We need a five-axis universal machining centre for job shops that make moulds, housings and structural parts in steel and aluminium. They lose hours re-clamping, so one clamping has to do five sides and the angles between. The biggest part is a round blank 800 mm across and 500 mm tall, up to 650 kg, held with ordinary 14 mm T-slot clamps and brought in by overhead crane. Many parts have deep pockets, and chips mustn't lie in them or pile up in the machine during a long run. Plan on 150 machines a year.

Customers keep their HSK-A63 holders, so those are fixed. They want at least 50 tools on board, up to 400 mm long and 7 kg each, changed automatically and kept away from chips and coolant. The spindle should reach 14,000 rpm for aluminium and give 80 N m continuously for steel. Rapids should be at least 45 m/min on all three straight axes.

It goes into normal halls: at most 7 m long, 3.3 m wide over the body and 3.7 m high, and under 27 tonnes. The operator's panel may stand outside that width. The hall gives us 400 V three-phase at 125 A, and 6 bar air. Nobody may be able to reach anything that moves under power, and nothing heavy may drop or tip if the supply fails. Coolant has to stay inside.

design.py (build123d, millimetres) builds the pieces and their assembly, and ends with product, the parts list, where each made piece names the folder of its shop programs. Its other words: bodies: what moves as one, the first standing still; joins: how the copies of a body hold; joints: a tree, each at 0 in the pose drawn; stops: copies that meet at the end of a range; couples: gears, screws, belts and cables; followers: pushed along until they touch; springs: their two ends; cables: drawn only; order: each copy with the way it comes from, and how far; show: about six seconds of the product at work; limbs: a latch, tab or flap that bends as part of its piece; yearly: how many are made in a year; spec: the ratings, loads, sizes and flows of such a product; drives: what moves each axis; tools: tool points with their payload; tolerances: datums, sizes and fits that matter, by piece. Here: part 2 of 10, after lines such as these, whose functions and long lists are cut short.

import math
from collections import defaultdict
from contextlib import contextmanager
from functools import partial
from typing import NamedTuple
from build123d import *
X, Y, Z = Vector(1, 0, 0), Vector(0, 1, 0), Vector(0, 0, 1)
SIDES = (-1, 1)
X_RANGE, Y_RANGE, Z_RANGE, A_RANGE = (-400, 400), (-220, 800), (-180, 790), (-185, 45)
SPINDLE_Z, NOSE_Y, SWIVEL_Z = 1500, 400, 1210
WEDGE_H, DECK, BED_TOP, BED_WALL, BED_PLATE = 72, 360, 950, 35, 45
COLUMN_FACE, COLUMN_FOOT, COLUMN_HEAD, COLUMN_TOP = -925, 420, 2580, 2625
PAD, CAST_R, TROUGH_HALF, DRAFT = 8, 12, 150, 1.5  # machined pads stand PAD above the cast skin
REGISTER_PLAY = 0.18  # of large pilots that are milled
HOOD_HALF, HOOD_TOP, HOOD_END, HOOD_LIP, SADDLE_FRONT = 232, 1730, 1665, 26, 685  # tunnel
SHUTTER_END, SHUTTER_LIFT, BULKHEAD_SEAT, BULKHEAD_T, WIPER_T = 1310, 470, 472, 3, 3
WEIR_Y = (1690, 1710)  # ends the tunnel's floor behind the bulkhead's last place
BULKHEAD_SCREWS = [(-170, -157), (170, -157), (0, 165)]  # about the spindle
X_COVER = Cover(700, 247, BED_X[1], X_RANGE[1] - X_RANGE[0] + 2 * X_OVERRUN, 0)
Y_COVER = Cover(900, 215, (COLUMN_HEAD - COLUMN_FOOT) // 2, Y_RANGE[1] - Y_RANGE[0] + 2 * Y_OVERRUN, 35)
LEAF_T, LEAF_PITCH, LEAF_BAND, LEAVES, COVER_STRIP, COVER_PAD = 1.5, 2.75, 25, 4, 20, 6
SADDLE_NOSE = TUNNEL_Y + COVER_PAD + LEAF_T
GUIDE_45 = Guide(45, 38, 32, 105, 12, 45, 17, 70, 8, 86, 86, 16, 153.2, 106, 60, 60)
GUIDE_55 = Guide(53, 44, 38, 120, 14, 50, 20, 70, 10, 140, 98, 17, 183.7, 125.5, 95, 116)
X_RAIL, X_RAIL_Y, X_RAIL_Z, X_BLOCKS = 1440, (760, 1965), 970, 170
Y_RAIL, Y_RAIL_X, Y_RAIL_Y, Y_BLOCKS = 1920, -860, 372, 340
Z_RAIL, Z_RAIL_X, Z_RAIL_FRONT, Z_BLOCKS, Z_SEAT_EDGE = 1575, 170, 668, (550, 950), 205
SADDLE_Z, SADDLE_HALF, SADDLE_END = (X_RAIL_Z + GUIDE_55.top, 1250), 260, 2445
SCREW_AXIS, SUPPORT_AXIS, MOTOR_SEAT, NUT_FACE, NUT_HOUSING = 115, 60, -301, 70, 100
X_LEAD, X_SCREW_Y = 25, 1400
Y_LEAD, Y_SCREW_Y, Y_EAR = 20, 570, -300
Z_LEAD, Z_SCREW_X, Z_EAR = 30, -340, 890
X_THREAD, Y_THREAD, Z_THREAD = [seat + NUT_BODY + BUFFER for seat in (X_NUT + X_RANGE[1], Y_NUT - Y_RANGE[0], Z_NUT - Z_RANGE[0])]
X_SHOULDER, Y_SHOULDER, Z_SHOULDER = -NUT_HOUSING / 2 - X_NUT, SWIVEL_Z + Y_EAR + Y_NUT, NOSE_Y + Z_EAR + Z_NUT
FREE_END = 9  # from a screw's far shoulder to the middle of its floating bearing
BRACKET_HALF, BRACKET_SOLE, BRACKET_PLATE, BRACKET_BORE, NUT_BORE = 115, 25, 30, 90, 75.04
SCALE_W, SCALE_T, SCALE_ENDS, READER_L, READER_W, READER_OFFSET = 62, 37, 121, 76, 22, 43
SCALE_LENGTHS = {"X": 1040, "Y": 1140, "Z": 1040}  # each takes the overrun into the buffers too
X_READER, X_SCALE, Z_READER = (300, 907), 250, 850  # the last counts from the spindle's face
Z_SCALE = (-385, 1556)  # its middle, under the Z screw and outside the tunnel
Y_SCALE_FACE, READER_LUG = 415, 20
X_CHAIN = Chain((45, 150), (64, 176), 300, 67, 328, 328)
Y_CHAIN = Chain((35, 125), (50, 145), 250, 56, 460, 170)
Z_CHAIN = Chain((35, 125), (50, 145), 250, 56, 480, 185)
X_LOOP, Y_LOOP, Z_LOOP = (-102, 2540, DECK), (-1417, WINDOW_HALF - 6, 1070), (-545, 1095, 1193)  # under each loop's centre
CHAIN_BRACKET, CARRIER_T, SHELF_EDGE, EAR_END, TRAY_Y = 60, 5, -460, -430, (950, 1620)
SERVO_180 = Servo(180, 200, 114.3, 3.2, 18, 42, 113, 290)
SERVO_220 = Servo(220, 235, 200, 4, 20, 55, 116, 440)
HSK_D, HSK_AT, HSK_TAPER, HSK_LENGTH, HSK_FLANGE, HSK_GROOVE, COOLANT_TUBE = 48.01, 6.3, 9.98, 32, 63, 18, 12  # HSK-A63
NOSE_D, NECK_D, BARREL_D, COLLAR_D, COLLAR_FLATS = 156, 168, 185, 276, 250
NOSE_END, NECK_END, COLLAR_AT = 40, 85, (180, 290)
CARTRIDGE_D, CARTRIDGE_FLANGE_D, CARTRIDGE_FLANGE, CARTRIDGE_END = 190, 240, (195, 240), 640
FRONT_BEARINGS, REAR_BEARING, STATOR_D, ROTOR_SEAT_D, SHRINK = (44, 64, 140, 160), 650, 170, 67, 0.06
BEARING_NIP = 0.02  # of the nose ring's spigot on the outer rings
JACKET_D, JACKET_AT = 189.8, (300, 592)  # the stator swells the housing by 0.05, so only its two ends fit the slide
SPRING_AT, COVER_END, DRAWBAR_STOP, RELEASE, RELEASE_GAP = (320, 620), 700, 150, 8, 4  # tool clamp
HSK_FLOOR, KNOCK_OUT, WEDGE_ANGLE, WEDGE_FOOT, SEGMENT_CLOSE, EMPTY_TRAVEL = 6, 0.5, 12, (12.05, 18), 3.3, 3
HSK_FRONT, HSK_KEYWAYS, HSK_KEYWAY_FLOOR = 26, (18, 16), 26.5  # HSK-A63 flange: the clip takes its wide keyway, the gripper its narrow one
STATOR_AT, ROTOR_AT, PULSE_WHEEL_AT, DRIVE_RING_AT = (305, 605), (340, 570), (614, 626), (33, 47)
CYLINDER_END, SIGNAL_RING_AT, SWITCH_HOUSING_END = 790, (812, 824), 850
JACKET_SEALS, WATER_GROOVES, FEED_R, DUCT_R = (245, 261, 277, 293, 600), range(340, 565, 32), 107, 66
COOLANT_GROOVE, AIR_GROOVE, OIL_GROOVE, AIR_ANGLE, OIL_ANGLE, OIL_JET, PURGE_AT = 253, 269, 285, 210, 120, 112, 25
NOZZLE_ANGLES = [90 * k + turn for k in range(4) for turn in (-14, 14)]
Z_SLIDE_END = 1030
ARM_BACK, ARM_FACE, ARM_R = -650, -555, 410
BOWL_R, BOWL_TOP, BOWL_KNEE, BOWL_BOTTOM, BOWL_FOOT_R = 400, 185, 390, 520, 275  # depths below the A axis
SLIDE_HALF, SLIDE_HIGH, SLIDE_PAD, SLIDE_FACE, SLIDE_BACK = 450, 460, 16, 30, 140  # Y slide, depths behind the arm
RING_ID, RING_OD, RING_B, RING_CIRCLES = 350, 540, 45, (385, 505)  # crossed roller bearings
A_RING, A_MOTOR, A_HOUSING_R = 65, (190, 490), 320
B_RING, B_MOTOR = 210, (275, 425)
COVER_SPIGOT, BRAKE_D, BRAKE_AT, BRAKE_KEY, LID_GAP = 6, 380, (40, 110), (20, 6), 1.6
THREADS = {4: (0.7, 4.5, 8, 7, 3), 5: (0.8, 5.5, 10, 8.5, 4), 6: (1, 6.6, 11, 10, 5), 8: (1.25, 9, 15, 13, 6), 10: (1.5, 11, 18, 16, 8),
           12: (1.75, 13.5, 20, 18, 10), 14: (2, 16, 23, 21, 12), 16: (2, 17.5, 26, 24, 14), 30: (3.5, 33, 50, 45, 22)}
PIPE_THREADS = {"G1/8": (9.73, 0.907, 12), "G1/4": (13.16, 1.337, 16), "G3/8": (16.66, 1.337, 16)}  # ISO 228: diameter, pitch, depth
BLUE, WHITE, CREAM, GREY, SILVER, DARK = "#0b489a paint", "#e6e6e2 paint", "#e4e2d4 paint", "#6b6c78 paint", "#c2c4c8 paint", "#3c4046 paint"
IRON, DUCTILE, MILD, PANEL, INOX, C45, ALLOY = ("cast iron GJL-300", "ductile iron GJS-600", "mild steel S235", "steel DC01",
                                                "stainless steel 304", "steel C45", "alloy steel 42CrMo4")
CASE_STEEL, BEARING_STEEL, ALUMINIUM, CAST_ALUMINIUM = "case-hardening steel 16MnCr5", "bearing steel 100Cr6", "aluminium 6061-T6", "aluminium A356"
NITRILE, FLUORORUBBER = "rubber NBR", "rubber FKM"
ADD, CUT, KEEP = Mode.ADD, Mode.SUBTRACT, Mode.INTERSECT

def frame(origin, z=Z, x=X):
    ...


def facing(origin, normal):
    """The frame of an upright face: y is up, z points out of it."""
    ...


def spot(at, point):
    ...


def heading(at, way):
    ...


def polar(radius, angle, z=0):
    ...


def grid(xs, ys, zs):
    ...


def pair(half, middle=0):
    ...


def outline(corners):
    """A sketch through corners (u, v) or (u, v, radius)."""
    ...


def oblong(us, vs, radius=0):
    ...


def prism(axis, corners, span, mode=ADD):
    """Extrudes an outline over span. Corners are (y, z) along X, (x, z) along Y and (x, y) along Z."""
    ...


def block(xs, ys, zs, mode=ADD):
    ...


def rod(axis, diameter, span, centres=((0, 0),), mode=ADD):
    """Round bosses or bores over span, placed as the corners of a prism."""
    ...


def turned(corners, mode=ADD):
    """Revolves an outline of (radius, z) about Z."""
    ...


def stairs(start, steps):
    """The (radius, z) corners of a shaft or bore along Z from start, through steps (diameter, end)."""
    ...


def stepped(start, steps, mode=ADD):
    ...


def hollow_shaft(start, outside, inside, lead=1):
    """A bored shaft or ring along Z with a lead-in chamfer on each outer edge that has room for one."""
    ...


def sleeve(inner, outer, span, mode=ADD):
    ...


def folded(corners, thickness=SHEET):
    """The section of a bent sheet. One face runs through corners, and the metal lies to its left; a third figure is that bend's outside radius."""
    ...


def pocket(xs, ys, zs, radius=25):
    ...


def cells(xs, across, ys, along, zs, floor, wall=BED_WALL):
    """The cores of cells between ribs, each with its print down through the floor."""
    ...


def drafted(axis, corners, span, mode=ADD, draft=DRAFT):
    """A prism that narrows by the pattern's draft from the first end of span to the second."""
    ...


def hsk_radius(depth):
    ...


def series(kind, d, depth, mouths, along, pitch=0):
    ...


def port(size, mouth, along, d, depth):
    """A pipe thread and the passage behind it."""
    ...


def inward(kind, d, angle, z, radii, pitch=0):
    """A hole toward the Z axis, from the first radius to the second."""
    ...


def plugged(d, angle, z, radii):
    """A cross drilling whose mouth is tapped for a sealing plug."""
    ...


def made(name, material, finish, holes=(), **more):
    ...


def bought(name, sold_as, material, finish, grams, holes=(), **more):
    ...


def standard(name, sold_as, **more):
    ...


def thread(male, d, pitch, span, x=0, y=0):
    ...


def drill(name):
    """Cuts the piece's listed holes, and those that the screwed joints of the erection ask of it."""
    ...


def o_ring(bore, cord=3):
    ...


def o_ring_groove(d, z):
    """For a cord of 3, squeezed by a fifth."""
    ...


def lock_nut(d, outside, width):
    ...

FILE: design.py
def bracket_casting(stock=0):
    """About the screw, drawn from the sand toward -y; stock lies on the faces that are machined."""
    under, sole, plate, half = -SCREW_AXIS - stock, BRACKET_SOLE - SCREW_AXIS, MOTOR_SEAT + BRACKET_PLATE, BRACKET_HALF
    with BuildPart() as ribs:
        for side in SIDES:
            drafted("Y", oblong(pair(10, side * 72), (plate - 10, -50)), (sole, 55))
        prism("X", [(sole, MOTOR_SEAT), (55, MOTOR_SEAT), (55, plate + 15), (-SUPPORT_AXIS - 8, -85), (-SUPPORT_AXIS - 8, 0), (sole, 0)], pair(half), KEEP)
    with BuildPart() as bracket:
        drafted("Y", oblong(pair(half + 3), (MOTOR_SEAT - 5.8, plate + 4), 8), (-SCREW_AXIS, half), draft=1)
        drafted("Y", oblong(pair(half + 2), (MOTOR_SEAT + 4, 3), 15), (-SCREW_AXIS, sole))
        drafted("Y", oblong(pair(84), (-68, 0), 8), (sole, stock - SUPPORT_AXIS))
        add(ribs.part)
        if stock:
            extrude(bracket.faces().sort_by(Axis.Y)[0], -SCREW_AXIS - under)
    return bracket.part


def drive_bracket(name, servo):
    """Carries a screw's motor and fixed support."""
    with BuildPart() as bracket:
        add(bracket_casting())
        split(bisect_by=Plane.XY.offset(MOTOR_SEAT))
        stepped(MOTOR_SEAT, [(servo.spigot + REGISTER_PLAY, MOTOR_SEAT + 6), (BRACKET_BORE, MOTOR_SEAT + BRACKET_PLATE + 10)], CUT)
        drill(name)
    return bracket.part


CLAMPING_HOLES = series("drilled", 7, BRACKET_SOLE + 0.5, grid(pair(99), [-SCREW_AXIS], (-100, -150, -200)), Y)  # they hold a bracket on the mill


@made("Feed bracket", IRON, DARK, CLAMPING_HOLES)
def make_feed_bracket():
    return drive_bracket("Feed bracket", SERVO_180)


@made("Lift bracket", IRON, DARK, CLAMPING_HOLES)
def make_lift_bracket():
    return drive_bracket("Lift bracket", SERVO_220)


NUT_SECTION = [(-45, -50), (45, -50), (65, -30), (65, NUT_FACE), (-65, NUT_FACE), (-65, -30)]


@made("Nut housing", C45, "blackened steel")
def make_nut_housing():
    with BuildPart() as housing:
        prism("Z", NUT_SECTION, (0, NUT_HOUSING))
        rod("Z", NUT_BORE, (0, NUT_HOUSING), mode=CUT)
        drill("Nut housing")
    return housing.part


SADDLE_EYES = [bore for side in SIDES for bore in series("tapped", 20, 38, grid([side * SADDLE_HALF], X_RAIL_Y, [1130]), -side * X, 2.5)]
X_DISTRIBUTOR = facing((-SADDLE_HALF - 5, 1680, 1120), -X)


@made("Saddle", IRON, DARK, SADDLE_EYES)
def make_saddle():
    under, top = SADDLE_Z
    low, high, datum = under + PAD, top - PAD, X_RAIL_Y[0] + GUIDE_55.flange_width / 2
    with BuildPart() as saddle:
        prism("Y", [(-SADDLE_HALF, low, 10), (SADDLE_HALF, low, 10), (SADDLE_HALF, high), (SHELF_EDGE, high), (SHELF_EDGE, top - 45), (-SADDLE_HALF, top - 45, CAST_R)],
              (SADDLE_FRONT, SADDLE_END))
        block((SHELF_EDGE, -SADDLE_HALF), (SADDLE_FRONT, 900), SADDLE_Z, CUT)  # the shelf of the Z drive begins here
        block(pair(X_COVER.window - 3), (SADDLE_NOSE, SADDLE_FRONT), (top - 120, high))  # the nose reaches through the cover
        for y in (960, 1440, 1900):
            prism("Y", [(SHELF_EDGE + 15, top - 45), (-SADDLE_HALF, top - 140), (-SADDLE_HALF, top - 45)], pair(12.5, y))
        prism("Y", oblong((SHELF_EDGE, -200), (1100, high), 15), (SADDLE_END - 30, SADDLE_END))  # the last rib takes the X chain's carrier
        for xs in ((-SADDLE_HALF, -140), (140, SADDLE_HALF)):  # seats of the Z rails and the tunnel
            block(xs, (SADDLE_FRONT, Z_RAIL_FRONT + Z_RAIL), (high, top))
        block(pair(X_COVER.window - 3), (SADDLE_NOSE, WEIR_Y[1]), (high, top))  # the tunnel's floor is milled with them, and drains over the mouth's lower sill
        block(pair(Z_RAIL_X - GUIDE_45.width / 2 - 0.5), WEIR_Y, (top, top + GUIDE_45.gap - 2))
        block((-Z_SEAT_EDGE, -Z_RAIL_X - GUIDE_45.width / 2), (SADDLE_FRONT, Z_RAIL_FRONT + Z_RAIL), (top, top + GUIDE_45.gap - 2))  # datum shoulder
        block((SHELF_EDGE, -220), (Z_SHOULDER - 5, SADDLE_END), (high - 15, top))
        prism("Z", oblong(pair(80, Z_SCREW_X), pair(21, Z_SHOULDER - Z_THREAD - FREE_END), 8), (high, top + SCREW_AXIS - SUPPORT_AXIS))
        block(pair(SCALE_W / 2, Z_SCALE[0]), (Z_SCALE[1] - 570, Z_SHOULDER), (high, top))
        for x in pair(X_BLOCKS):  # seats of the carriages; the front ones have a shoulder
            for y in X_RAIL_Y:
                block(pair(70, x), pair(GUIDE_55.flange_width / 2, y), (under, low))
            block(pair(70, x), (datum, datum + 15), (under - 10, low))
        block(pair(55), pair(70, X_SCREW_Y), (under, low))
        block((240, X_READER[0] + READER_L / 2), (X_READER[1] - 27, X_READER[1] + READER_W / 2), (under, under + READER_LUG))
        for ys, along in (((815, 1345), 2), ((1455, 1910), 2), ((2020, SADDLE_END), 1)):
            add(cells(pair(SADDLE_HALF), 1, ys, along, (low + 25, top - 40), low), mode=CUT)
        for xs, y in ((pair(80), X_RAIL_Y[0] + 8), (pair(80), X_RAIL_Y[1]), ((-225, -75), X_SCREW_Y), ((75, 225), X_SCREW_Y)):  # between the screws
            pocket(xs, pair(50, y), (under - 20, top - 40))
        distributor_pad(X_DISTRIBUTOR)
        drill("Saddle")
    return saddle.part


CAP_SEAT = THREADS[14][2], 4


@bought("Sealing cap", "sealing cap 23 x 4, rubber-cased steel", NITRILE, "black rubber", 4)
def make_sealing_cap():  # shuts a counterbore flush with the tunnel's floor; its rubber case is 0.3 tight
    with BuildPart() as cap:
        rod("Z", CAP_SEAT[0] + 0.3, (-CAP_SEAT[1], 0))
        chamfer(cap.edges().sort_by(Axis.Z)[0], 0.6)
    return cap.part


class Feed(NamedTuple):
    """A passage from a port in the Z slide's rear face to a groove round the spindle housing."""
    port: str
    d: int
    angle: float
    groove: int


FEEDS = {"coolant": Feed("G1/4", 8, 90, COOLANT_GROOVE), "air": Feed("G1/8", 5, 45, AIR_GROOVE), "oil": Feed("G1/8", 5, 67.5, OIL_GROOVE),
         "water in": Feed("G1/4", 8, 112.5, WATER_GROOVES[0]), "water out": Feed("G1/4", 8, 135, WATER_GROOVES[-1])}
Z_SLIDE_SEATS = [SADDLE_Z[1] + high - SPINDLE_Z for high in (GUIDE_45.top, SCREW_AXIS + NUT_FACE)]  # on the carriages, on the nut housing
Z_DISTRIBUTOR = facing((-COLLAR_FLATS / 2 - 5, 965, 38), -X)
READER_ARM_Y, READER_SEAT_Z = (Z_EAR + 5, Z_EAR + 30), (-97, 12)


def cross_drilling(feed):
    """About the spindle's axis."""
    return plugged(feed.d, feed.angle, feed.groove, ((COLLAR_D if feed.groove > COLLAR_AT[1] else CARTRIDGE_FLANGE_D) / 2, CARTRIDGE_D / 2 - 2))


def z_slide_holes():
    about, holes = facing((0, 0, 0), Y), series("tapped", 16, 40, grid(pair(175), [720], [-140]), -Z, 2)  # lifting threads
    for feed in FEEDS.values():
        for bore in port(feed.port, polar(FEED_R, feed.angle, Z_SLIDE_END), -Z, feed.d + 1, Z_SLIDE_END - feed.groove + 5) + cross_drilling(feed):
            holes += series(bore.kind, bore.d, bore.depth, [spot(about, bore.at)], heading(about, bore.along), bore.pitch)
    return holes


def seal_reliefs():
    """Outlines (radius, depth) in the Z slide's bore: the lead-in at its mouth, and a sloped relief at each port, so that the O-rings pass no edge."""
    bore, mouth = CARTRIDGE_D / 2, CARTRIDGE_FLANGE[1]
    ports = [[(0, z - 6), (bore, z - 6), (bore + 0.7, z - 4.2), (bore + 0.7, z + 4.2), (bore, z + 6), (0, z + 6)] for z in [feed.groove for feed in FEEDS.values()]]
    return [[(0, mouth), (bore + 1, mouth), (bore, mouth + 2.8), (0, mouth + 2.8)], *ports]


@made("Z slide", DUCTILE, "grey steel", z_slide_holes())
def make_z_slide():
    sole, ear = Z_SLIDE_SEATS
    skin, datum = sole + 6, GUIDE_45.body_width / 2 - Z_RAIL_X
    with BuildPart() as slide:
        rod("Y", COLLAR_D, (COLLAR_AT[1] + 1, Z_SLIDE_END))
        block(pair(COLLAR_FLATS / 2), (0, Z_SLIDE_END), pair(COLLAR_D), KEEP)
        rod("Y", CARTRIDGE_FLANGE_D, (CARTRIDGE_FLANGE[1], COLLAR_AT[1] + 1))
        prism("X", [(360, 0), (Z_SLIDE_END, 0), (Z_SLIDE_END, skin), (480, skin)], pair(COLLAR_FLATS / 2))
        prism("Z", oblong(pair(215), (480, Z_SLIDE_END), 20), (skin, sole + 40))
        for y in Z_BLOCKS:  # seats of the carriages; the left ones have a shoulder
            for x in pair(Z_RAIL_X):
                block(pair(GUIDE_45.body_width / 2, x), pair(50, y), (sole, skin))
            block((datum, datum + 15), pair(50, y), (sole - 8, skin))
        prism("Y", [(EAR_END, ear), (-100, ear), (-100, ear + 110), (-225, ear + 45, 40), (EAR_END, ear + 45)], (Z_EAR - NUT_HOUSING, Z_EAR))
        drafted("Z", oblong(pair(25), (BULKHEAD_SEAT + PAD, BULKHEAD_SEAT + 40), 5), (COLLAR_D / 2 - 15, BULKHEAD_SCREWS[-1][1] + 18))  # lug and pads of the bulkhead
        for x, z in BULKHEAD_SCREWS:
            block(pair(15, x), (BULKHEAD_SEAT, BULKHEAD_SEAT + 2 * PAD), pair(17, z))
        rod("Y", CARTRIDGE_D + 0.04, (0, CARTRIDGE_END), mode=CUT)
        rod("Y", CARTRIDGE_D + 2, (CARTRIDGE_END, Z_SLIDE_END), mode=CUT)
        for relief in seal_reliefs():
            revolve(outline(relief), Axis.Y, mode=CUT)
        pocket(pair(95), (520, Z_SLIDE_END - 30), (sole - 20, sole + 55))
        distributor_pad(Z_DISTRIBUTOR)
        block((Z_DISTRIBUTOR.position.X, -COLLAR_FLATS / 2), READER_ARM_Y, READER_SEAT_Z)  # pad of the reader arm
        drill("Z slide")
    return slide.part


Y_DISTRIBUTOR = Pos(0, 400, SLIDE_BACK)
EAR_PLAN, EAR_SHOULDER = [(Y_SCREW_Y + 70, Y_EAR - NUT_HOUSING, 10), (Y_SCREW_Y + 70, Y_EAR + 60, 30), (SLIDE_HALF - 10, -50, 0)], (40, 12)
SEAL_CARRIER_D, SEAL_CARRIER_AT = 584, (32, 44, A_RING - 2)  # its face, its seat and its end
A_SEATS = [(SEAL_CARRIER_D + 1, SEAL_CARRIER_AT[1]), (RING_OD + 0.04, A_RING + RING_B), (456, 150), (565.1, A_MOTOR[1] + COVER_SPIGOT)]


@made("Y slide", IRON, DARK, series("tapped", 20, 38, grid(pair(235), [SLIDE_HIGH], [100]), -Y, 2.5))
def make_y_slide():
    """About the A axis, z counting from the arm's back toward the column."""
    ear, skin, reader = ARM_BACK - (COLUMN_FACE + SCREW_AXIS + NUT_FACE), SLIDE_BACK - PAD, Y_SCALE_FACE + SCALE_T
    with BuildPart() as slide:
        prism("Z", [(x, y, 70 if y > 0 else 25) for x, y, _ in oblong(pair(SLIDE_HALF), pair(SLIDE_HIGH))], (SLIDE_FACE, skin))  # its top passes the motor's plugs
        prism("Z", EAR_PLAN + [(-x, y, radius) for x, y, radius in EAR_PLAN[::-1]], (SLIDE_FACE, ear))
        for x in pair(Y_SCREW_Y):  # the slide rests on each nut's housing with a shoulder
            block(pair(60, x), (Y_EAR, Y_EAR + EAR_SHOULDER[0]), (ear, ear + EAR_SHOULDER[1]))
        prism("Z", oblong(pair(SLIDE_HALF - LEAF_BAND - 5), pair(Y_COVER.window - 5), 15), (SLIDE_PAD, SLIDE_FACE))  # two pads reach through the cover
        for x, y, _ in grid(pair(Y_RAIL_Y), pair(Y_BLOCKS), [0]):  # seats of the carriages; the rear ones have a shoulder
            block(pair(GUIDE_55.flange_width / 2, x), pair(70, y), (skin, SLIDE_BACK))
            if x < 0:
                block(pair(7.5, x + GUIDE_55.flange_width / 2 + 7.5), pair(70, y), (skin, SLIDE_BACK + 10))
        turned([(0, skin - 10), (A_HOUSING_R + 20, skin - 10), (A_HOUSING_R + 20, skin), (A_HOUSING_R, skin, CAST_R), (A_HOUSING_R, A_SEATS[-1][1]), (0, A_SEATS[-1][1])])
        for side in SIDES:
            for x in pair(130):  # gussets of the motor housing
                prism("X", [(side * 270, skin), (side * 440, skin), (side * 440, skin + 15), (side * 270, skin + 140)], pair(12, x))
        prism("Y", [(-reader - READER_LUG, 95), (-430, 95), (-430, skin), (-reader, skin), (-reader, 209), (-reader - READER_LUG, 209)], pair(32))
        distributor_pad(Y_DISTRIBUTOR)
        stepped(0, A_SEATS, CUT)
        for side in SIDES:
            pocket(pair(270), pair(42, side * 357), (0, SLIDE_BACK - 38))
            pocket(pair(40, side * 340), pair(170), (0, SLIDE_BACK - 38))
        drill("Y slide")
    return slide.part


# ---------------------------------------------------------------- Scales, drag chains and oil distributors

def linear_scale(name, measures):
    """Along X on z = 0; the reader runs at -y."""
    with BuildPart() as housing:
        block(pair((measures + SCALE_ENDS) / 2), pair(SCALE_W / 2), (0, SCALE_T))
        chamfer(housing.edges().filter_by(Axis.X).group_by(Axis.Z)[-1], 2)
        block(pair(measures / 2 + 19), (-SCALE_W / 2, -SCALE_W / 4), pair(1.5, SCALE_T / 2), CUT)  # slot between the sealing lips
        drill(name)
    return housing.part


def scale_reader(name):
    with BuildPart() as reader:
        block(pair(READER_L / 2), pair(READER_W / 2, -READER_OFFSET), (0, SCALE_T))
        block(pair(15), (-READER_OFFSET, -20), pair(1.45, SCALE_T / 2))  # the blade into the housing
        drill(name)
    return reader.part


SHORT_SCALE, LONG_SCALE = [f"linear scale full, measures {SCALE_LENGTHS[axis]}, 0.1 micron, absolute, 5 V" for axis in "XY"]


@bought("Short scale", SHORT_SCALE, "aluminium", "aluminium", 2900)
def make_short_scale():
    return linear_scale("Short scale", SCALE_LENGTHS["X"])


@bought("Short scale reader", SHORT_SCALE, "zinc", "dark grey paint", 309)
def make_short_scale_reader():
    return scale_reader("Short scale reader")


@bought("Long scale", LONG_SCALE, "aluminium", "aluminium", 3500)
def make_long_scale():
    return linear_scale("Long scale", SCALE_LENGTHS["Y"])


@bought("Long scale reader", LONG_SCALE, "zinc", "dark grey paint", 309)
def make_long_scale_reader():
    return scale_reader("Long scale reader")


READER_FOOT, READER_PLATE, READER_TOE, READER_POST = SADDLE_Z[1] + SCALE_T - SPINDLE_Z, 16, Z_SCALE[0] + READER_OFFSET - 13, (-280, -238)


@made("Reader bracket", MILD, "zinc steel")
def make_reader_bracket():  # reaches forward from the reader arm to the Z scale's reader, clear under the nut's housing
    front, rear = Z_READER - READER_L / 2, READER_ARM_Y[0]
    return plate("Reader bracket", [(READER_TOE, front, 8), (READER_TOE + 36, front, 8), (READER_POST[1], rear - 30, 8), (READER_POST[1], rear), (READER_TOE, rear)], READER_PLATE)


def reader_arm_outline():
    """About the spindle: a head on the slide's flank, a beam level with the ear, a post inside the screw, and a toe under it."""
    seat, (low, high), (outer, inner), ear = Z_DISTRIBUTOR.position.X, READER_SEAT_Z, READER_POST, Z_SLIDE_SEATS[1]
    return [(seat, low), (seat, high), (seat - READER_LUG, high), (seat - READER_LUG, ear + 45, 9), (outer, ear + 45, 20), (outer, READER_FOOT + 26, 9),
            (READER_TOE, READER_FOOT + 26), (READER_TOE, READER_FOOT), (inner, READER_FOOT), (inner, ear, 9), (seat - READER_LUG, ear, 9), (seat - READER_LUG, low)]


@made("Reader arm", MILD, "zinc steel")
def make_reader_arm():  # ties the reader to the slide's body; it touches neither ear nor nut, so no thrust passes through it
    with BuildPart() as arm:
        prism("Y", reader_arm_outline(), READER_ARM_Y)
        drill("Reader arm")
    return arm.part


def drag_chain(name, chain):
    """The fixed run lies on z = 0; both runs go toward -x from the loop, whose centre is above the origin."""
    (high, wide), middle = chain.outside, chain.height / 2
    runs = [(chain.fixed_run, middle - chain.radius), (chain.moving_run, middle + chain.radius)]
    bend = round(math.pi * chain.radius / chain.pitch)
    links = [Pos(-(k + 0.5) * chain.pitch, 0, z) for length, z in runs for k in range((length - CHAIN_BRACKET) // chain.pitch)]
    links += [Pos(0, 0, middle) * Rot(0, 180 * (k + 0.5) / bend, 0) * Pos(0, 0, chain.radius) for k in range(bend)]
    with BuildPart() as band:
        for (thick, across), mode in ((chain.outside, ADD), (chain.inside, CUT)):
            revolve(Plane.YZ * outline(oblong(pair(across / 2), pair(thick / 2, runs[1][1]))), Axis((0, 0, middle), Y), 180, mode=mode)
            for length, z in runs:
                block((-length, 0), pair(across / 2), pair(thick / 2, z), mode)
        with Locations(*links):  # windows between the cross bars
            Box(0.55 * chain.pitch, chain.inside[1] - 2, high + 10, mode=CUT)
        block((-chain.fixed_run, CHAIN_BRACKET - chain.fixed_run), pair(chain.inside[1] / 2), (high / 2, high), CUT)  # the fixed bracket is open
        drill(name)
    return band.part


def chain_name(chain, span):
    return f"drag chain {chain.inside[0]} x {chain.inside[1]} inside, R {chain.radius}, travel {span[1] - span[0]}"


@bought("X chain", chain_name(X_CHAIN, X_RANGE), "PA6-GF30", "black plastic", 5500)
def make_x_chain():
    return drag_chain("X chain", X_CHAIN)


@bought("Y chain", chain_name(Y_CHAIN, Y_RANGE), "PA6-GF30", "black plastic", 3100)
def make_y_chain():
    return drag_chain("Y chain", Y_CHAIN)


@bought("Z chain", chain_name(Z_CHAIN, Z_RANGE), "PA6-GF30", "black plastic", 3150)
def make_z_chain():
    return drag_chain("Z chain", Z_CHAIN)


class Carrier(NamedTuple):
    """The angle that takes a chain's moving end: its foot lies on z = 0 along x, and its reach rises along z."""
    at: Location
    foot: float
    reach: float
    width: float
    screws: float  # from the corner


CARRIERS = {"X": Carrier(frame((-400, SADDLE_END, DECK + X_CHAIN.height + 1), Y, Z), 145, 190, 110, 115),
            "Y": Carrier(frame((ARM_BACK - A_MOTOR[1] - 40, Y_LOOP[1] - Y_CHAIN.height - 1, SWIVEL_Z), -X, -Y), 60, 305, 90, 33),
            "Z": Carrier(frame((EAR_END, NOSE_Y + Z_EAR - NUT_HOUSING / 2, Z_LOOP[2] + Z_CHAIN.height + 1 + CARRIER_T), -X, -Z), 311, 195, 100, 291)}


def chain_carrier(axis):
    carrier = CARRIERS[axis]
    with BuildPart() as angle:
        prism("Y", folded([(0, carrier.reach), (0, 0, 2.5 * CARRIER_T), (carrier.foot, 0)], CARRIER_T), pair(carrier.width / 2))
        drill(f"{axis} chain carrier")
    return angle.part


@made("X chain carrier", MILD, "zinc steel")
def make_x_chain_carrier():
    return chain_carrier("X")


@made("Y chain carrier", MILD, "zinc steel")
def make_y_chain_carrier():
    return chain_carrier("Y")


@made("Z chain carrier", MILD, "zinc steel")
def make_z_chain_carrier():
    return chain_carrier("Z")


@made("Chain tray", MILD, "zinc steel")
def make_chain_tray():
    half = SHELF_EDGE - Z_LOOP[0]
    with BuildPart() as tray:
        prism("Y", folded([(-half, 35), (-half, -3), (half, -3), (half, 48)], 3), [y - Z_LOOP[1] for y in TRAY_Y])
        drill("Chain tray")
    return tray.part


def distributor_pad(at):
    with Locations(at):
        Box(116, 36, 2 * PAD, align=(Align.CENTER, Align.CENTER, Align.MAX))


OUTLETS = grid(range(-35, 36, 14), [-15], [12])


@bought("Oil distributor", "piston distributor for central oil lubrication, six outlets of 0.1 cm3", "aluminium", "aluminium", 230,
        series("drilled", 4, 15, OUTLETS, Y) + series("drilled", 6, 15, [(0, 15, 12)], -Y))
def make_oil_distributor():
    with BuildPart() as distributor:
        prism("Z", oblong(pair(55), pair(15), 3), (0, 24))
        rod("X", 7, pair(39), [(0, 12)], CUT)  # gallery
        drill("Oil distributor")
    return distributor.part


# ---------------------------------------------------------------- Motor spindle, along Z from the HSK face

FRONT_THREAD, REAR_THREAD = (FRONT_BEARINGS[-1] + 20, 200), (REAR_BEARING + 18, REAR_BEARING + 36)
SHAFT_END, PULSE_SEAT_D, DRIVE_RING_D = COVER_END + 10, 66, 44
SHAFT_WAIST = 66.5  # the front lock nut, 67.8 across its crests, passes over all that lies behind its thread
SHAFT_BORES = [(40.6, SPRING_AT[0]), (20.5, DRAWBAR_STOP + 0.15), (19, 110)]  # from the rear: diameter and floor


@made("Spindle shaft", CASE_STEEL, "ground steel", threads=[thread(True, 70, 2, FRONT_THREAD), thread(True, 60, 2, REAR_THREAD)])
def make_spindle_shaft():
    outside = [(HSK_FLANGE, 12), (80, FRONT_BEARINGS[0]), (70, FRONT_THREAD[0] - 4), (SHAFT_WAIST, FRONT_THREAD[0]), (70, FRONT_THREAD[1]), (SHAFT_WAIST, ROTOR_AT[0]),
               (ROTOR_SEAT_D + SHRINK, PULSE_WHEEL_AT[0]), (PULSE_SEAT_D + SHRINK, PULSE_WHEEL_AT[1]), (65.5, REAR_BEARING),
               (60, REAR_THREAD[0] - 4), (57, REAR_THREAD[0]), (60, REAR_THREAD[1]), (55, SHAFT_END)]
    (spring_room, _), (passage, stop), (guide, chamber) = SHAFT_BORES
    with BuildPart() as shaft:
        hollow_shaft(0, outside, [(guide, SHAFT_END)], 0.5)
        stepped(0, [(DRIVE_RING_D, DRIVE_RING_AT[1]), (34, 78), (40, 84), (34, chamber)], CUT)  # room of the clamping set
        turned([(0, stop - 0.3 * passage), *stairs(stop, [(passage, SPRING_AT[0]), (spring_room, SHAFT_END)]), (0, SHAFT_END)], CUT)  # the drill's cone stops the drawbar
        turned([(0, 0), (hsk_radius(0), 0), (hsk_radius(DRIVE_RING_AT[0]), DRIVE_RING_AT[0]), (0, DRIVE_RING_AT[0])], CUT)  # HSK-A63 socket
    return shaft.part


DOG_HALF, DOG_FACES = 6.2, [HSK_LENGTH + 0.5 - depth for depth in (6, 10)]  # HSK-A63


@made("Drive ring", ALLOY, "blackened steel")
def make_drive_ring():  # shrunk into the socket's floor; its two dogs enter the holder's slots
    with BuildPart() as ring:
        sleeve(34, DRIVE_RING_D + 0.05, (min(DOG_FACES), DRIVE_RING_AT[1]))
        for side in SIDES:
            block(pair(30), (side * DOG_HALF, side * 30), (0, DRIVE_RING_AT[0]), CUT)
        block((-30, 0), pair(30), (0, DOG_FACES[0]), CUT)
    return ring.part


def duct(angle, groove):
    """From a groove round the housing to its front face."""
    return (inward("drilled", 5, angle, groove, (CARTRIDGE_D / 2 - 3, DUCT_R - 1))
            + series("drilled", 6, groove + 4 - NOSE_END, [polar(DUCT_R, angle, NOSE_END)], Z))


OIL_CROSSING, AIR_CROSSING = plugged(5, OIL_ANGLE, OIL_JET, (89, 53)), plugged(5, AIR_ANGLE, PURGE_AT, (76, 40))
HOUSING_DUCTS = [*[bore for angle in NOZZLE_ANGLES for bore in duct(angle, COOLANT_GROOVE)], *duct(AIR_ANGLE, AIR_GROOVE), *duct(OIL_ANGLE, OIL_GROOVE),
                 *OIL_CROSSING, *inward("drilled", 4, 270, FRONT_THREAD[0] + 6, (BARREL_D / 2, 48))]  # the last drains the second pair of bearings
JACKET_FLOOR = CARTRIDGE_D / 2 - 3.5
WATER_FLATS = [(pair(40), (SIDES[k % 2] * (JACKET_FLOOR + 0.5), SIDES[k % 2] * CARTRIDGE_D), (z, z + WATER_GROOVES.step))
               for k, z in enumerate(WATER_GROOVES[:-1])]  # they lead the water over each land, below and above in turn


@made("Spindle housing", ALLOY, "bright steel", HOUSING_DUCTS)
def make_spindle_housing():
    cartridge = [(CARTRIDGE_FLANGE_D, CARTRIDGE_FLANGE[1]), (CARTRIDGE_D, JACKET_AT[0]), (JACKET_D, JACKET_AT[1]), (CARTRIDGE_D, CARTRIDGE_END - 2)]
    with BuildPart() as housing:
        turned([(0, NOSE_END), (NOSE_D / 2, NOSE_END), (NECK_D / 2, NOSE_END + 12), (NECK_D / 2, NECK_END), (NECK_D / 2 + 3, NECK_END + 3),
                (BARREL_D / 2, 160), (BARREL_D / 2, CARTRIDGE_FLANGE[0]), *stairs(CARTRIDGE_FLANGE[0], cartridge),
                (CARTRIDGE_D / 2 - 0.7, CARTRIDGE_END), (0, CARTRIDGE_END)])
        stepped(NOSE_END, [(110, FRONT_BEARINGS[-1] + 20), (101, STATOR_AT[0]), (STATOR_D - SHRINK, ROTOR_AT[1]), (STATOR_D + 0.2, CARTRIDGE_END)], CUT)
        for z in JACKET_SEALS:
            o_ring_groove(CARTRIDGE_D, z)
        for z in (COOLANT_GROOVE, AIR_GROOVE, OIL_GROOVE):
            sleeve(CARTRIDGE_D - 6, CARTRIDGE_D + 1, pair(3, z), CUT)
        for z in WATER_GROOVES:  # cooling jacket
            sleeve(2 * JACKET_FLOOR, CARTRIDGE_D + 1, pair(10, z), CUT)
        for flat in WATER_FLATS:
            block(*flat, CUT)
        drill("Spindle housing")
    return housing.part


NOSE_FLAT = NOSE_D / 2 - 5
NOZZLE_D, NOZZLE_AIMS, NOSE_SEAT_D, GASKET_GAP = 2.5, (9, 15), 116, 0.8  # half of the jets aim at long tools' tips, half at short ones'

def nozzle(angle, aim):
    """A duct from the ring's back, and a jet that leans toward the tool from the floor of a shallow mouth."""
    lean = math.radians(aim)
    return [*series("counterbore", 6, 2, [polar(DUCT_R - 2, angle, 10)], Z), *series("drilled", 6, NOSE_END - 20, [polar(DUCT_R, angle, NOSE_END)], -Z),
            *series("drilled", NOZZLE_D, 11, [polar(DUCT_R - 2, angle, 12)], polar(math.sin(lean), angle, math.cos(lean)))]


NOSE_DUCTS = [*[bore for k, angle in enumerate(NOZZLE_ANGLES) for bore in nozzle(angle, NOZZLE_AIMS[k % 2])],
              *series("drilled", 4, NOSE_END - PURGE_AT + 8, [polar(DUCT_R - 2, AIR_ANGLE, NOSE_END)], -Z), *AIR_CROSSING,
              *inward("drilled", 4, 240, NOSE_END - 6, (76, 38))]  # the last drains the first pair of bearings


@made("Nose ring", ALLOY, "bright steel", NOSE_DUCTS)
def make_nose_ring():
    spigot, tip = 109.96 / 2, FRONT_BEARINGS[0] + BEARING_NIP
    with BuildPart() as ring:
        turned([(32, 1), (53, 1), (55, 3), (55, 10), (NOSE_D / 2 - 2, 10), (NOSE_D / 2, 12), (NOSE_D / 2, NOSE_END - GASKET_GAP),
                (NOSE_SEAT_D / 2, NOSE_END - GASKET_GAP), (NOSE_SEAT_D / 2, NOSE_END), (spigot, NOSE_END), (spigot, tip - 0.5), (spigot - 0.5, tip),
                (49, tip), (49, 31), (40.3, 31), (40.3, 11), (32, 11)])
        sleeve(80, 86, pair(3, PURGE_AT), CUT)  # sealing air spreads here and leaves through the labyrinth
        with PolarLocations(NOSE_FLAT + 10, 4, 45):  # spanner flats
            Box(20, NOSE_D, 2 * NOSE_END, mode=CUT)
        drill("Nose ring")
    return ring.part


@made("Nose gasket", FLUORORUBBER, "black rubber", series("drilled", 6, 1.5, [polar(DUCT_R, angle, 1) for angle in (*NOZZLE_ANGLES, AIR_ANGLE)], -Z))
def make_nose_gasket():  # squeezed by a fifth; it seals each duct and blanks the oil duct's end
    return bolted_ring("Nose gasket", NOSE_SEAT_D + 0.4, 2 * NOSE_FLAT - 1, 1)


@made("Spindle collar", INOX, "stainless steel")
def make_spindle_collar():
    with BuildPart() as collar:
        rod("Z", COLLAR_D, COLLAR_AT)
        chamfer(collar.edges().sort_by(Axis.Z)[0], 2)
        block(pair(COLLAR_FLATS / 2), pair(COLLAR_D), COLLAR_AT, KEEP)
        stepped(COLLAR_AT[0], [(BARREL_D + 1, CARTRIDGE_FLANGE[0]), (CARTRIDGE_FLANGE_D + 1, COLLAR_AT[1])], CUT)
        drill("Spindle collar")
    return collar.part


def bearing_ring(inner, outer, width):
    with BuildPart() as ring:
        sleeve(inner, outer, (0, width))
    return ring.part


FRONT_SET, REAR_SET = "hybrid ceramic spindle bearing 7014, 70 x 110 x 20, P4", "hybrid cylindrical roller bearing N1012, 60 x 95 x 18, P4"


@bought("Front bearing inner", FRONT_SET, "bearing steel", "ground steel", 300)
def make_front_bearing_inner():
    return bearing_ring(70, 95, 20)


@bought("Front bearing outer", FRONT_SET, "bearing steel", "ground steel", 274)
def make_front_bearing_outer():
    return bearing_ring(95.1, 110, 20)


@bought("Rear bearing inner", REAR_SET, "bearing steel", "ground steel", 200)
def make_rear_bearing_inner():
    return bearing_ring(60, 82, 18)


@bought("Rear bearing outer", REAR_SET, "bearing steel", "ground steel", 190)
def make_rear_bearing_outer():
    return bearing_ring(82.1, 95, 18)


SPACER_LENGTH = FRONT_BEARINGS[2] - FRONT_BEARINGS[1] - 20
SPACER_RELIEF_D, SPACER_RELIEF = 98, 1  # the outer spacer bears on the outer rings only


@made("Inner spacer", BEARING_STEEL, "ground steel")
def make_inner_spacer():  # ground with the outer one
    with BuildPart() as spacer:
        hollow_shaft(0, [(82, SPACER_LENGTH)], [(70.05, SPACER_LENGTH)], 0.5)
    return spacer.part


SPACER_JETS = [*inward("drilled", 3, OIL_ANGLE - 30, SPACER_LENGTH / 2, (53.5, 45.5)),
               *[bore for end, way in ((SPACER_RELIEF, Z), (SPACER_LENGTH - SPACER_RELIEF, -Z))
                 for bore in series("drilled", 2.5, SPACER_LENGTH / 2 - SPACER_RELIEF + 0.5, [polar(45.5, OIL_ANGLE - 30, end)], way)]]


@made("Outer spacer", BEARING_STEEL, "ground steel", SPACER_JETS)
def make_outer_spacer():  # oil and air pass from its groove to a jet at each pair's balls, and leave only through the bearings
    with BuildPart() as spacer:
        hollow_shaft(0, [(109.95, SPACER_LENGTH)], [(SPACER_RELIEF_D, SPACER_RELIEF), (84, SPACER_LENGTH - SPACER_RELIEF), (SPACER_RELIEF_D, SPACER_LENGTH)], 0.5)
        sleeve(107, 111, pair(3, SPACER_LENGTH / 2), CUT)
        drill("Outer spacer")
    return spacer.part


@standard("Jacket O-ring", "ORING 185x3", material=FLUORORUBBER)
def make_jacket_o_ring():
    return o_ring(185)


@bought("Front lock nut", "precision lock nut M70 x 2, 92 x 18, radial screws", C45, "blackened steel", 360, threads=[thread(False, 70, 2, (0, 18))])
def make_front_lock_nut():
    return lock_nut(70, 92, 18)


@bought("Rear lock nut", "precision lock nut M60 x 2, 80 x 16, radial screws", C45, "blackened steel", 250, threads=[thread(False, 60, 2, (0, 16))])
def make_rear_lock_nut():
    return lock_nut(60, 80, 16)


SPINDLE_MOTOR = "built-in synchronous spindle motor 170 x 300, 32 kW, 100 N m, 16000 rpm, 400 V"


@bought("Spindle stator", SPINDLE_MOTOR, "steel and copper", "copper", 27000)
def make_spindle_stator():
    length = STATOR_AT[1] - STATOR_AT[0]
    with BuildPart() as stator:
        sleeve(100, STATOR_D, (35, length - 35))  # laminations
        with Locations((0, 0, length / 2)):
            with PolarLocations(50, 24):
                Box(4, 2.5, length, mode=CUT)  # mouths of the slots
        sleeve(STATOR_D - 6, STATOR_D, (0, length))
        for zs in ((3, 45), (length - 45, length - 3)):  # winding heads
            turned(oblong((54, 80), zs, 9))
    return stator.part


@bought("Spindle rotor", SPINDLE_MOTOR, "steel", "grey steel", 7000)
def make_spindle_rotor():
    return bearing_ring(ROTOR_SEAT_D, 99, ROTOR_AT[1] - ROTOR_AT[0])


SPINDLE_ENCODER = "magnetic gear-wheel spindle encoder, wheel 86, 5 V"


@bought("Pulse wheel", SPINDLE_ENCODER, "steel", "steel", 220)
def make_pulse_wheel():
    return bearing_ring(PULSE_SEAT_D, 86, PULSE_WHEEL_AT[1] - PULSE_WHEEL_AT[0])


@bought("Pulse reader", SPINDLE_ENCODER, "aluminium", "black plastic", 30)
def make_pulse_reader():
    with BuildPart() as reader:
        prism("Z", oblong((43.2, 70), pair(19), 3), (-16, 0))
        drill("Pulse reader")
    return reader.part


LEAD_HOLES = {"motor": (polar(69, 90), 25), "encoder": (polar(69, 20), 12)}


REAR_OIL_ANGLE, REAR_OIL_AT = 157.5, REAR_BEARING + 21  # oil and air enter behind the rollers and drain ahead of them
REAR_OIL_PORT, REAR_OIL_CROSSING = polar(68, REAR_OIL_ANGLE, COVER_END), plugged(5, REAR_OIL_ANGLE, REAR_OIL_AT, (84, 45))  # the port faces the slide's open end
REAR_OILING = [*port("G1/8", REAR_OIL_PORT, -Z, 3, COVER_END - REAR_OIL_AT), *REAR_OIL_CROSSING,
               *inward("drilled", 4, 270, REAR_BEARING - 4, (CARTRIDGE_D / 2 - 0.25, 42))]


@made("Spindle end cover", C45, "blackened steel", REAR_OILING + [bore for at, d in LEAD_HOLES.values() for bore in series("drilled", d, 70.5, [at + (CARTRIDGE_END - 10) * Z], Z)])
def make_spindle_end_cover():  # carries the floating bearing
    with BuildPart() as cover:
        hollow_shaft(CARTRIDGE_END - 10, [(STATOR_D + 0.17, CARTRIDGE_END), (CARTRIDGE_D - 0.5, CARTRIDGE_END + 15), (168, COVER_END)], [(88, REAR_BEARING), (94.98, COVER_END)], 0.5)
        drill("Spindle end cover")
    return cover.part


@bought("Oil fitting", "straight push-in fitting G1/8 for tube 4, round body with hexagon socket", "brass", "nickel", 9,
        threads=[thread(True, *PIPE_THREADS["G1/8"][:2], (0, -6))])
def make_oil_fitting():
    with BuildPart() as fitting:
        stepped(-6, [(PIPE_THREADS["G1/8"][0], 0), (13, 16), (10, 19)])
        stepped(-6, [(3, 4), (4, 19)], CUT)
    return fitting.part


CONE_THREAD, HEAD_THREAD, DRAWBAR_D, COOLANT_BORE = (75, 93), (SPRING_AT[1], SPRING_AT[1] + 20), 20, 6
DRAWBAR_STEPS = [(12, CONE_THREAD[1] - 3), (9.8, CONE_THREAD[1]), (18.95, DRAWBAR_STOP + RELEASE), (DRAWBAR_D, HEAD_THREAD[0]), (13.8, HEAD_THREAD[0] + 3), (16, HEAD_THREAD[1])]
HEAD_STEPS = [(40.55, SPRING_AT[1] + 30), (26, COVER_END + 24 - RELEASE_GAP), (20, SIGNAL_RING_AT[0]), (15.8, SIGNAL_RING_AT[0] + 3), (18, SIGNAL_RING_AT[1])]


def coolant_bore(start, end):
    return series("drilled", COOLANT_BORE, end - start + 0.5, [end * Z], -Z)


def draw_rod(name, start, steps):
    with BuildPart() as bar:
        stepped(start, steps)
        ends = bar.edges().filter_by(GeomType.CIRCLE).sort_by(Axis.Z)
        chamfer([ends[0], ends[-1]], 1)
        drill(name)
    return bar.part


@made("Drawbar", ALLOY, "ground steel", coolant_bore(CONE_THREAD[0], HEAD_THREAD[1]), threads=[thread(True, 12, 1.5, CONE_THREAD), thread(True, 16, 1.5, HEAD_THREAD)])
def make_drawbar():  # coolant runs through it
    return draw_rod("Drawbar", CONE_THREAD[0], DRAWBAR_STEPS)


HEAD_HOLES = [*series("tapped", 16, 25, [HEAD_THREAD[0] * Z], Z, 1.5), *series("tapped", 10, 15, [SIGNAL_RING_AT[1] * Z], -Z, 1), *coolant_bore(HEAD_THREAD[0], SIGNAL_RING_AT[1])]


@made("Drawbar head", ALLOY, "ground steel", HEAD_HOLES, threads=[thread(False, 16, 1.5, HEAD_THREAD), thread(True, 18, 1.5, SIGNAL_RING_AT)])
def make_drawbar_head():  # the springs push its collar, the release piston its shoulder; set on the drawbar in sealant
    return draw_rod("Drawbar head", HEAD_THREAD[0], HEAD_STEPS)


SIGNAL_RING_D, SIGNAL_RIM, SIGNAL_FLATS = 50, 4, 27


@made("Signal ring", C45, "blackened steel", threads=[thread(False, 18, 1.5, SIGNAL_RING_AT)])
def make_signal_ring():
    with BuildPart() as ring:
        hollow_shaft(SIGNAL_RING_AT[0], [(SIGNAL_RING_D, SIGNAL_RING_AT[0] + SIGNAL_RIM), (30, SIGNAL_RING_AT[1])], [(18, SIGNAL_RING_AT[1])], 0.3)
        for side in SIDES:
            block((side * SIGNAL_FLATS / 2, side * 20), pair(20), (SIGNAL_RING_AT[1] - 7, SIGNAL_RING_AT[1]), CUT)
    return ring.part


SWITCH_R = 40
CLAMP_SWITCHES = [(angle, SIGNAL_RING_AT[0] + SIGNAL_RIM / 2 + shift) for angle, shift in ((225, -RELEASE), (270, 0), (315, EMPTY_TRAVEL))]  # released, tool held, empty
SWITCH_HOLES = [*[bore for angle, z in CLAMP_SWITCHES for bore in inward("tapped", 8, angle, z, (SWITCH_R, 25), 1)],
                *inward("drilled", 6, 270, SWITCH_HOUSING_END - 17, (SWITCH_R, 25))]  # the last drains what the union leaks


@made("Switch housing", ALUMINIUM, "aluminium", SWITCH_HOLES)
def make_switch_housing():  # carries the clamp switches and the rotary union
    with BuildPart() as housing:
        hollow_shaft(CYLINDER_END, [(110, CYLINDER_END + 8), (2 * SWITCH_R, SWITCH_HOUSING_END)], [(56, SWITCH_HOUSING_END - 12), (30, SWITCH_HOUSING_END)], 0.5)
        drill("Switch housing")
    return housing.part


@bought("Clamp switch", "inductive sensor M8, flush, 1.5 mm, PNP 24 V, with lock nut", "stainless steel", "stainless steel", 15, threads=[thread(True, 8, 1, (-14, 0))])
def make_clamp_switch():
    with BuildPart() as sensor:
        stepped(-14, [(8, 20), (6.5, 28)])
        with BuildSketch():
            RegularPolygon(6.5, 6, major_radius=False)
        extrude(amount=4)
    return sensor.part


UNION = "bearingless rotary union for coolant and cleaning air, with a non-return valve at each port, 80 bar, 20000 rpm, axial stroke 12"
UNION_LENGTH, UNION_AIR = 80, facing(polar(42, 30, 40), polar(1, 30))


@bought("Union body", UNION, "aluminium", "aluminium", 340, port("G3/8", UNION_LENGTH * Z, -Z, 8, 50) + port("G1/8", UNION_AIR.position, heading(UNION_AIR, -Z), 5, 42))
def make_union_body():  # at a tool change air blows through the drawbar and cleans the taper
    with BuildPart() as body:
        stepped(-5, [(29.97, 0), (76, 10), (44, UNION_LENGTH)])
        with Locations(UNION_AIR):
            Cylinder(9, 25, align=(Align.CENTER, Align.CENTER, Align.MAX))
        rod("Z", 12.1, (-5, 34), mode=CUT)
        drill("Union body")
    return body.part


@bought("Union rotor", UNION, "stainless steel", "ground steel", 50, threads=[thread(True, 10, 1, (0, -12))])
def make_union_rotor():
    with BuildPart() as rotor:
        stepped(-12, [(10, 0), (17, 8), (12, 52)])
        rod("Z", 6, (-12, 52), mode=CUT)
    return rotor.part


@bought("Drawbar spring", "disc spring column, 116 springs DIN 2093 A 40 x 20.4 x 2.25, free length 365, 5500 N fitted", "spring steel 51CrV4", "blackened steel", 1910)
def make_drawbar_spring():  # the discs meet at their outer and their inner edges by turns
    length, discs, thickness, (bore, rim), land = SPRING_AT[1] - SPRING_AT[0], 116, 2.25, (10.2, 20), 0.8
    pitch, flanks = length / discs, []
    for first, open_edge, contact in ((1, rim, bore + land), (2, bore, rim - land)):
        gaps = [(r, k * pitch + side * (pitch - thickness)) for k in range(first, discs, 2) for r, side in ((open_edge, -1), (contact, 0), (open_edge, 1))]
        flanks.append([(open_edge, 0), *gaps, (open_edge, length)])
    with BuildPart() as column:
        turned(flanks[0] + flanks[1][::-1])
    return column.part


SEGMENT_WIDTH, CAGE_AT = 8, (45, 84, SHAFT_BORES[-1][1])
CLAMPING_SET = "HSK-A63 clamping set of six segments, their cage and a draw cone, 18 kN"


def on_wedge(z):
    """A corner (radius, z) of the slope on which cone and segments meet. With the holder's shoulder it makes 18 kN of the springs' 5.5."""
    return WEDGE_FOOT[0] + (WEDGE_FOOT[1] - z) * math.tan(math.radians(WEDGE_ANGLE)), z


@bought("Clamping segment", CLAMPING_SET, "steel", "blackened steel", 30)
def make_clamping_segment():  # with no holder it spreads 0.64 further, and the drawbar goes back to the third switch
    section = [WEDGE_FOOT, on_wedge(14), (17.7, 14), (19.7, 16), (19.7, 19.2), (16.25, 21.5), (16.25, 78), (19.25, 78), (19.25, 83.9), (WEDGE_FOOT[0], 83.9)]
    with BuildPart() as segment:
        revolve(Rot(0, 0, -20) * (Plane.XZ * outline(section)), Axis.Z, 40)
        for side in SIDES:  # flats that slide in the cage
            block((0, 20), (side * SEGMENT_WIDTH / 2, side * 10), (CAGE_AT[0] - 5, CAGE_AT[1]), CUT)
    return segment.part


@bought("Segment cage", CLAMPING_SET, "steel", "blackened steel", 200)
def make_segment_cage():  # set in retaining compound
    with BuildPart() as cage:
        sleeve(19.2, 33.85, CAGE_AT[::2])
        with Locations((0, 0, CAGE_AT[0])):
            with PolarLocations(13, 6):
                Box(12, SEGMENT_WIDTH + 0.06, 2 * (CAGE_AT[1] - CAGE_AT[0]), mode=CUT)
    return cage.part


@bought("Draw cone", CLAMPING_SET, "steel", "ground steel", 120, threads=[thread(False, 12, 1.5, (CONE_THREAD[1], 70))])
def make_draw_cone():  # at the end of the release stroke its nose knocks the holder out
    with BuildPart() as cone:
        bore, nose, crest, shank = COOLANT_TUBE / 2 + 0.03, RELEASE - HSK_FLOOR - KNOCK_OUT, on_wedge(11), WEDGE_FOOT[0] - SEGMENT_CLOSE
        turned([(3, 30), (bore, 30), (bore, nose), (crest[0], nose), crest, WEDGE_FOOT, (shank, 21.5), (shank, CONE_THREAD[1]), (6, CONE_THREAD[1]), (6, 70), (3, 70)])
    return cone.part


RELEASE_UNIT = "hollow hydraulic tool release cylinder 70 x 12, 80 bar, double acting"
RELEASE_PORTS = [polar(55, angle, z) for angle, z in ((180, 48), (0, 78))]


@bought("Release cylinder", RELEASE_UNIT, "steel", "blackened steel", 6500,
        [bore for mouth in RELEASE_PORTS for bore in port("G1/4", mouth, Vector(-mouth.X, 0).normalized(), 5, 27)])
def make_release_cylinder():
    back = 62 + RELEASE + RELEASE_GAP
    with BuildPart() as case:
        stepped(-4, [(94.95, 0), (160, 16), (110, CYLINDER_END - COVER_END), (55.97, CYLINDER_END - COVER_END + 3)])
        stepped(-4, [(60, 30), (36.1, 42), (70.1, back), (60, back + 7), (36.1, 100)], CUT)
        for at, d in LEAD_HOLES.values():
            rod("Z", d + 2, (0, 16), [at], CUT)
        rod("Z", 16, (0, 16), [REAR_OIL_PORT], CUT)
        drill("Release cylinder")
    return case.part


@bought("Release piston", RELEASE_UNIT, "steel", "ground steel", 900)
def make_release_piston():
    front = 42 + RELEASE + RELEASE_GAP
    with BuildPart() as piston:
        stepped(24, [(36, front), (70, front + 20), (36, 100)])
        rod("Z", 21, (0, 100), mode=CUT)
    return piston.part


def hsk_holder(front):
    """An HSK-A63 holder with its face on z = 0; front is the outline of what lies ahead of the neck."""
    rim = HSK_FLANGE / 2
    turned([(17, -HSK_LENGTH), (hsk_radius(HSK_LENGTH), -HSK_LENGTH), (hsk_radius(0), 0), (rim, 0), (rim, HSK_GROOVE - 4.2), (27.5, HSK_GROOVE - 1.9),
            (27.5, HSK_GROOVE + 1.9), (rim, HSK_GROOVE + 4.2), (rim, HSK_FRONT), (26.5, HSK_FRONT), (26.5, 42), *front,
            (front[-1][0], HSK_FLOOR), (20, HSK_FLOOR), (20, -19), (17, -21)])
    sleeve(6, COOLANT_TUBE, (-20, HSK_FLOOR))
    for side, width in zip(SIDES, HSK_KEYWAYS):
        block((side * (HSK_KEYWAY_FLOOR - 0.1), side * HSK_FLANGE), pair(width / 2), (0, HSK_FRONT), CUT)
    for xs, depth in (((0, rim), 10), ((-rim, 0), 6)):  # drive slots
        block(xs, pair(6.27), (-HSK_LENGTH, depth - HSK_LENGTH), CUT)


LONG_MILL = "HSK-A63 arbor 230 long with insert mill 50"


@bought("Mill arbor", LONG_MILL, "steel", "bright steel", 3000)
def make_mill_arbor():
    with BuildPart() as arbor:
        hsk_holder([(22, 48), (22, 200), (3, 200)])
    return arbor.part


@bought("Insert mill", LONG_MILL, "steel", "blackened steel", 900)
def make_insert_mill():
    with BuildPart() as mill:
        turned([(3, 200), (22, 200), (25, 215), (25, 285), (3, 285)])
        with Locations((0, 0, 260)):
            with PolarLocations(23, 4):
                Cylinder(10, 80, mode=CUT)  # flutes
    return mill.part


@bought("Stored tool", "HSK-A63 shrink holder 160 long with carbide end mill 12", "steel", "bright steel", 1400)
def make_stored_tool():
    with BuildPart() as tool:
        hsk_holder([(17, 46), (11, 160), (6, 160), (6, 215), (0, 215)])
    return tool.part


# ---------------------------------------------------------------- Swivel arm, A and B drives, table

def arm_neck(inset):
    """The arm's neck from the flange to the bowl, or the room inside it."""
    with BuildPart() as neck:
        with BuildSketch(Plane.YZ.offset(ARM_FACE - 40)):
            Ellipse(ARM_R - 3 - inset, ARM_R - 4 - inset)
        with BuildSketch(Plane.YZ.offset(-60)):
            with Locations((0, -265)):
                Ellipse(BOWL_R - 8 - inset, 250 - inset)
        loft(ruled=True)
        prism("Y", [(ARM_BACK, 260 - 1.6 * inset), (-345, -120 - 1.3 * inset, 300), (-150, -BOWL_TOP - inset), (0, -BOWL_TOP - inset), (0, 500), (ARM_BACK, 500)], pair(500), CUT)
        turned([(0, -BOWL_TOP - inset), (BOWL_R + 20 + inset / 2, -BOWL_TOP - inset, 60), (545 + inset, -40, 150), (600 + inset, 300), (0, 300)], CUT)  # clears a part 900 across
    return neck.part


B_SEATS = [(RING_OD + 0.04, -B_RING - RING_B), (456, -B_RING - RING_B - 7), (385.1, -B_MOTOR[1] - COVER_SPIGOT), (480, -BOWL_BOTTOM)]
ARM_HUB_D, ARM_PILOT, PLUG_SEAT = 420, ARM_BACK - A_RING - 12, ARM_FACE - 10
